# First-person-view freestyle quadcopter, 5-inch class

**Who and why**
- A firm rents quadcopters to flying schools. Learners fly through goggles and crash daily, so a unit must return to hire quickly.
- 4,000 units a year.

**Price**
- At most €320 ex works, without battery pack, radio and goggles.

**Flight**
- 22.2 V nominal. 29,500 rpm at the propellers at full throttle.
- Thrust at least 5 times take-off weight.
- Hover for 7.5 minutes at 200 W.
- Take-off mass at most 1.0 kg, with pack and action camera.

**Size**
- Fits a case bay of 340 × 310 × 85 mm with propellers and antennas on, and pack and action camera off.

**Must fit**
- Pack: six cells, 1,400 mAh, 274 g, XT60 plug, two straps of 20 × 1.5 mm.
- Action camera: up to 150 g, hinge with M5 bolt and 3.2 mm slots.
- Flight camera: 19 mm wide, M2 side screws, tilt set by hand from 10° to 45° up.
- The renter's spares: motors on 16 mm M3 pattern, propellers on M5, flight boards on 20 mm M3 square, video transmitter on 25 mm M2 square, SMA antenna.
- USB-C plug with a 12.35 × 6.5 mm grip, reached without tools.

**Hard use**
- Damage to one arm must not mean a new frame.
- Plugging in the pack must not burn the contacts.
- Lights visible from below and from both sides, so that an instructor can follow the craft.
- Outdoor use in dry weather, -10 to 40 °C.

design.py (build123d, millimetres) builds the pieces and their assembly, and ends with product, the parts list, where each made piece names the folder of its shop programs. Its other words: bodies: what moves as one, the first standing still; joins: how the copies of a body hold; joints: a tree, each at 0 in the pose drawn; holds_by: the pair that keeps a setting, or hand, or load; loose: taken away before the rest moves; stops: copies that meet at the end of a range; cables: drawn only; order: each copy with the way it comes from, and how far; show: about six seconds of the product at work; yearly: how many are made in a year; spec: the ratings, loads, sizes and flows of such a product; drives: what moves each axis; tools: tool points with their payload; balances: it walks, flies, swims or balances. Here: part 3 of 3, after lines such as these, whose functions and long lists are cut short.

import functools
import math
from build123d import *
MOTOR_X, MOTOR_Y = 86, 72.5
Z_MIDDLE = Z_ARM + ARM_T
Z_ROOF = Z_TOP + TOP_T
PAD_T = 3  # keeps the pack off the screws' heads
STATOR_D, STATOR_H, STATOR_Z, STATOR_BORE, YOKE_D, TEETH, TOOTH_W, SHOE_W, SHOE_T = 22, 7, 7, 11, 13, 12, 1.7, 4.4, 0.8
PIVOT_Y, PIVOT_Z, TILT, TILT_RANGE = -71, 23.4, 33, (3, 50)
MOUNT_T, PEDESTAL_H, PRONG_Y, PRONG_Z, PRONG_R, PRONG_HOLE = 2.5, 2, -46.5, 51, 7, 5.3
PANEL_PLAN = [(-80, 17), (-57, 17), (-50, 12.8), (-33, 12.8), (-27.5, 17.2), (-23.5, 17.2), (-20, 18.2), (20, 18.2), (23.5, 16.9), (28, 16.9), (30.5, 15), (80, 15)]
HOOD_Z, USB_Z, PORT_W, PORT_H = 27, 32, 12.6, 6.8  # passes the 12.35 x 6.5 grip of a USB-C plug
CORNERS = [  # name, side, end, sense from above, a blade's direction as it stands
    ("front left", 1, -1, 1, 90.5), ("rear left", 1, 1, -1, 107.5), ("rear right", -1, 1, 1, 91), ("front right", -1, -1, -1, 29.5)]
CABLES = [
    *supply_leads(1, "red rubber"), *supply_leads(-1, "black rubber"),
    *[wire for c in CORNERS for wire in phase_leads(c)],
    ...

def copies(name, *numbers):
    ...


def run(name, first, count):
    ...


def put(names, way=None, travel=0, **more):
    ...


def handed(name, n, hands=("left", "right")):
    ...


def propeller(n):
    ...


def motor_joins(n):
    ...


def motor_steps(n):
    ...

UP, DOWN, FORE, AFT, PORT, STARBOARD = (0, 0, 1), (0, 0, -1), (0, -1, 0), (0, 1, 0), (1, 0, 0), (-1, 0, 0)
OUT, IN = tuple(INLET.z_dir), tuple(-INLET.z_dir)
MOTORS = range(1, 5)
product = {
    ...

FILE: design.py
    "joins": [
        *[join for n in MOTORS for join in motor_joins(n)],
        *[[nut, "Middle plate-1", "press"] for nut in run("Press nut", 1, 8)],
        ["Anti-spark board-1", "Board holder-1", "press"],
        ["Capacitor-1", "Speed controller-1", "solder"], ["Capacitor saddle-1", "Capacitor-1", "press"],
        ["Battery pad-1", "Top plate-1", "glue"], ["Receiver-1", "Bottom plate-1", "glue"],
        *[[pad, other, "glue"] for pad, board in (("Foam pad-1", "Belly light-1"), ("Foam pad-2", "Light hub-1")) for other in ("Middle plate-1", board)],
        ["Receiver antenna-1", "Antenna bracket-1", "snap"],
        *[join for n, hand in ((1, "left"), (2, "right")) for join in (
            [f"Light guide {hand}-1", f"Side panel {hand}-1", "glue"], [f"Panel light-{n}", f"Light guide {hand}-1", "glue"])],
        ["Port plug-2", "Side panel right-1", "press"],  # no socket lies behind this one
    ],

    "joints": [
        *[{"name": f"{name} rotor", "type": "hinge", "on": "frame", "moves": f"{name} rotor", "at": [sx * MOTOR_X, sy * MOTOR_Y, Z_MIDDLE + STATOR_Z], "axis": [0, 0, sense]}
          for name, sx, sy, sense, _ in CORNERS],
        {"name": "camera tilt", "type": "hinge", "on": "frame", "moves": "camera", "at": [0, PIVOT_Y, PIVOT_Z], "axis": [-1, 0, 0],
         "range": [angle - TILT for angle in TILT_RANGE], "holds_by": ["Camera cushion-1", "Camera-1"]},
        {"name": "port plug", "type": "slide", "on": "frame", "moves": "port plug", "at": [PANEL_PLAN[6][1], 0, USB_Z], "axis": [1, 0, 0], "range": [0, 4], "loose": True,
         "holds_by": ["Port plug-1", "Side panel left-1"]},  # pulled out to reach the USB socket
    ],
    "stops": [{"joint": "camera tilt", "at": TILT_RANGE[0] - TILT, "between": ["Camera-1", "Crossbar-1"]},
              {"joint": "camera tilt", "at": TILT_RANGE[1] - TILT, "between": ["Camera-1", "Bottom plate-1"]}],
    # 29,500 rpm at full load; 0.18 N m is 35 A at 1800 rpm/V; the lasting 0.11 N m is an estimate, in the propeller's wash
    "drives": [{"joint": f"{c[0]} rotor", "by": [f"Stator-{n}", f"Rotor flux ring-{n}"], "rated": 0.11, "peak": 0.18, "speed": 29500 * 6} for n, c in zip(MOTORS, CORNERS)],
    # The pilot's 6S 1400 mAh pack and an action camera. Two straps round the top plate hold the pack; all these are taken off
    "tools": [{"on": "Battery pad-1", "at": [0, 20, Z_ROOF + PAD_T], "payload_kg": 0.274}, {"on": "Action camera mount-1", "at": [0, PRONG_Y, PRONG_Z], "payload_kg": 0.15}],
    "balances": True,
    # Rails: pack 22.2 V (25.2 V full), 140 A in bursts: XT60 inlet, 12 AWG leads, anti-spark board, 12 AWG leads, speed controller and its capacitor.
    #   Hovering takes 9 A. Full throttle empties the pack in 36 s; meanwhile the bridges lose 14 W and the anti-spark board 5 W (cold), in the air that passes through the side panels.
    # the inlet is keyed, a suppressor diode clips surges, and the flight controller watches volts and current.
    #   Gate drive 10 V and logic 3.3 V on the speed controller. 5 V 2.5 A and 3.3 V from the flight controller, which the 8-wire ribbon feeds.
    # Each motor (35 A at most): one channel of the speed controller, three 20 AWG leads along its arm; position from back-EMF, no brake or encoder.
    # Video socket: transmitter (pack voltage, video, UART 1) and camera (5 V, video). Receiver socket: 5 V, UART 2. GPS socket: spare, UART 4.
    # Lights socket: buzzer and light hub, into which the belly light, the four arm lights and the two panel lights are plugged (5 V, switched low).
    #   Its 5 V and ground lie as on the GPS socket, which takes the same plug; the two red cores are spliced into its first contact (0.4 A of 1 A).
    # Coaxial leads: transmitter to the SMA socket, receiver to its dipole. There is no stop button: the radio disarms, and the pack is pulled.
    "cables": CABLES,
    # Screws that go into a tapped hole or press nut take medium thread lock, but for the camera's and the buzzer's
    "order": [
        put(["Bottom plate-1"]),
        *[step for n in MOTORS for step in (
            {"group": f"arm {n}", "steps": [put([handed("Arm", n)]), put([f"Arm light-{n}"], DOWN, 5)]}, put([f"@arm {n}"], UP, 15))],
        put(["Receiver-1", "Buzzer-1"], UP, 15), put(copies("Buzzer screw", 1, 2), DOWN, 10),
        {"group": "bracket", "steps": [put(["Antenna bracket-1"]), put(["Receiver antenna-1"], UP, 15)]}, put(["@bracket"], UP, 20), put(copies("Spacer", 1, 2), UP, 8),
        {"group": "deck", "steps": [put(["Middle plate-1"]), put(run("Press nut", 1, 8), UP, 6), put(["Foam pad-1"], DOWN, 6), put(["Belly light-1"], DOWN, 6),
                                    put(["Foam pad-2"], UP, 6), put(["Light hub-1"], UP, 6), put(["Video transmitter-1"], UP, 12), put(run("Unit screw", 1, 4), DOWN, 10)]},
        # The plugs of the arm lights and the buzzer come up through the deck's front window as it is lowered
        put(["@deck"], UP, 20), put(run("Arm screw", 1, 4), DOWN, 18), put(run("Stack screw", 1, 4), DOWN, 34),
        put(run("Standoff", 1, 6), UP, 25), put(run("Standoff screw", 1, 6), DOWN, 22),
        *[step for n in MOTORS for step in motor_steps(n)],
        {"group": "speed controller", "steps": [put(["Speed controller-1"]), put(run("Grommet", 1, 4), UP, 8), put(["Capacitor-1"], UP, 8), put(["Capacitor saddle-1"], AFT, 14)]},
        put(["@speed controller"], UP, 25),
        put(run("Wire cover", 1, 4), UP, 8),
        {"group": "flight controller", "steps": [put(["Flight controller-1"]), put(run("Grommet", 5, 4), UP, 8)]}, put(["@flight controller"], UP, 20),
        put(run("Stack nut", 1, 4), UP, 10),
        *[step for n, hand, way in ((1, "left", STARBOARD), (2, "right", PORT)) for step in (
            {"group": f"{hand} panel", "steps": [put([f"Side panel {hand}-1"]), put([f"Light guide {hand}-1"], way, 10), put([f"Panel light-{n}"], way, 6)]}, put([f"@{hand} panel"], UP, 40))],
        # On the bench: the inlet gets its two leads and their heat-shrink, goes into the housing, and the anti-spark board is soldered to their free ends before the holder is slid on to it
        {"group": "tail", "steps": [put(["Tail housing-1"]), put(["Battery inlet-1", "Inlet pin-1", "Inlet pin-2"], OUT, 22), put(["Antenna socket-1"], OUT, 25),
                                    put(copies("Inlet nut", 1, 2), DOWN, 30), put(run("Tail screw", 1, 4), OUT, 20), put(copies("Tail nut", 1, 2), path=[[4.6 * v for v in IN], [0, 0, -30]])]},
        {"group": "anti-spark", "steps": [put(["Anti-spark board-1"]), put(["Board holder-1"], AFT, 4)]},
        put(["@tail", "@anti-spark"], UP, 30),
        {"group": "cage", "steps": [put(["Cheek left-1"]), put(["Camera cushion-1"], STARBOARD, 8), put(["Camera-1"], STARBOARD, 10), put(["Wave washer-1"], PORT, 6), put(["Camera screw-1"], PORT, 12),
                                    put(["Crossbar-1"], STARBOARD, 10), put(["Crossbar screw-1"], PORT, 14), put(["Camera cushion-2"], STARBOARD, 8), put(["Cheek right-1"], STARBOARD, 10),
                                    put(["Wave washer-2"], STARBOARD, 6), put(["Camera screw-2", "Crossbar screw-2"], STARBOARD, 14)]},
        put(["@cage"], FORE, 30), put(copies("Cheek screw", 1, 2), DOWN, 12),
        put(["Top plate-1"], UP, 20), put(["Battery pad-1"], UP, 8), put(run("Top screw", 1, 4), UP, 12),
        put(["Action camera mount-1"], UP, 10), put(copies("Mount screw", 1, 2) + copies("Top screw", 5, 6), UP, 14),
        put(["Port plug-1"], PORT, 6), put(["Port plug-2"], STARBOARD, 6),
        put(["Antenna nut-1", "Video antenna-1"], OUT, 15),
        put([propeller(n) for n in MOTORS], UP, 20), put(run("Propeller nut", 1, 4), UP, 12),
    ],
    "show": [
        {"move": {"camera tilt": 10 - TILT}, "seconds": 0.8}, {"move": {"camera tilt": 45 - TILT}, "seconds": 0.8}, {"light": True, "seconds": 0.4},
        {"move": {f"{c[0]} rotor": 360 for c in CORNERS}, "seconds": 1.2},
        {"move": {f"{c[0]} rotor": 2520 for c in CORNERS}, "seconds": 3, "steady": True},
    ],
    "spec": {"grams": 419, "volts": 22.2, "watts": 200, "run_hours": 0.125, "celsius": [-10, 40], "use": "outdoor", "rpm": 29500},  # watts and hours in a hover
}
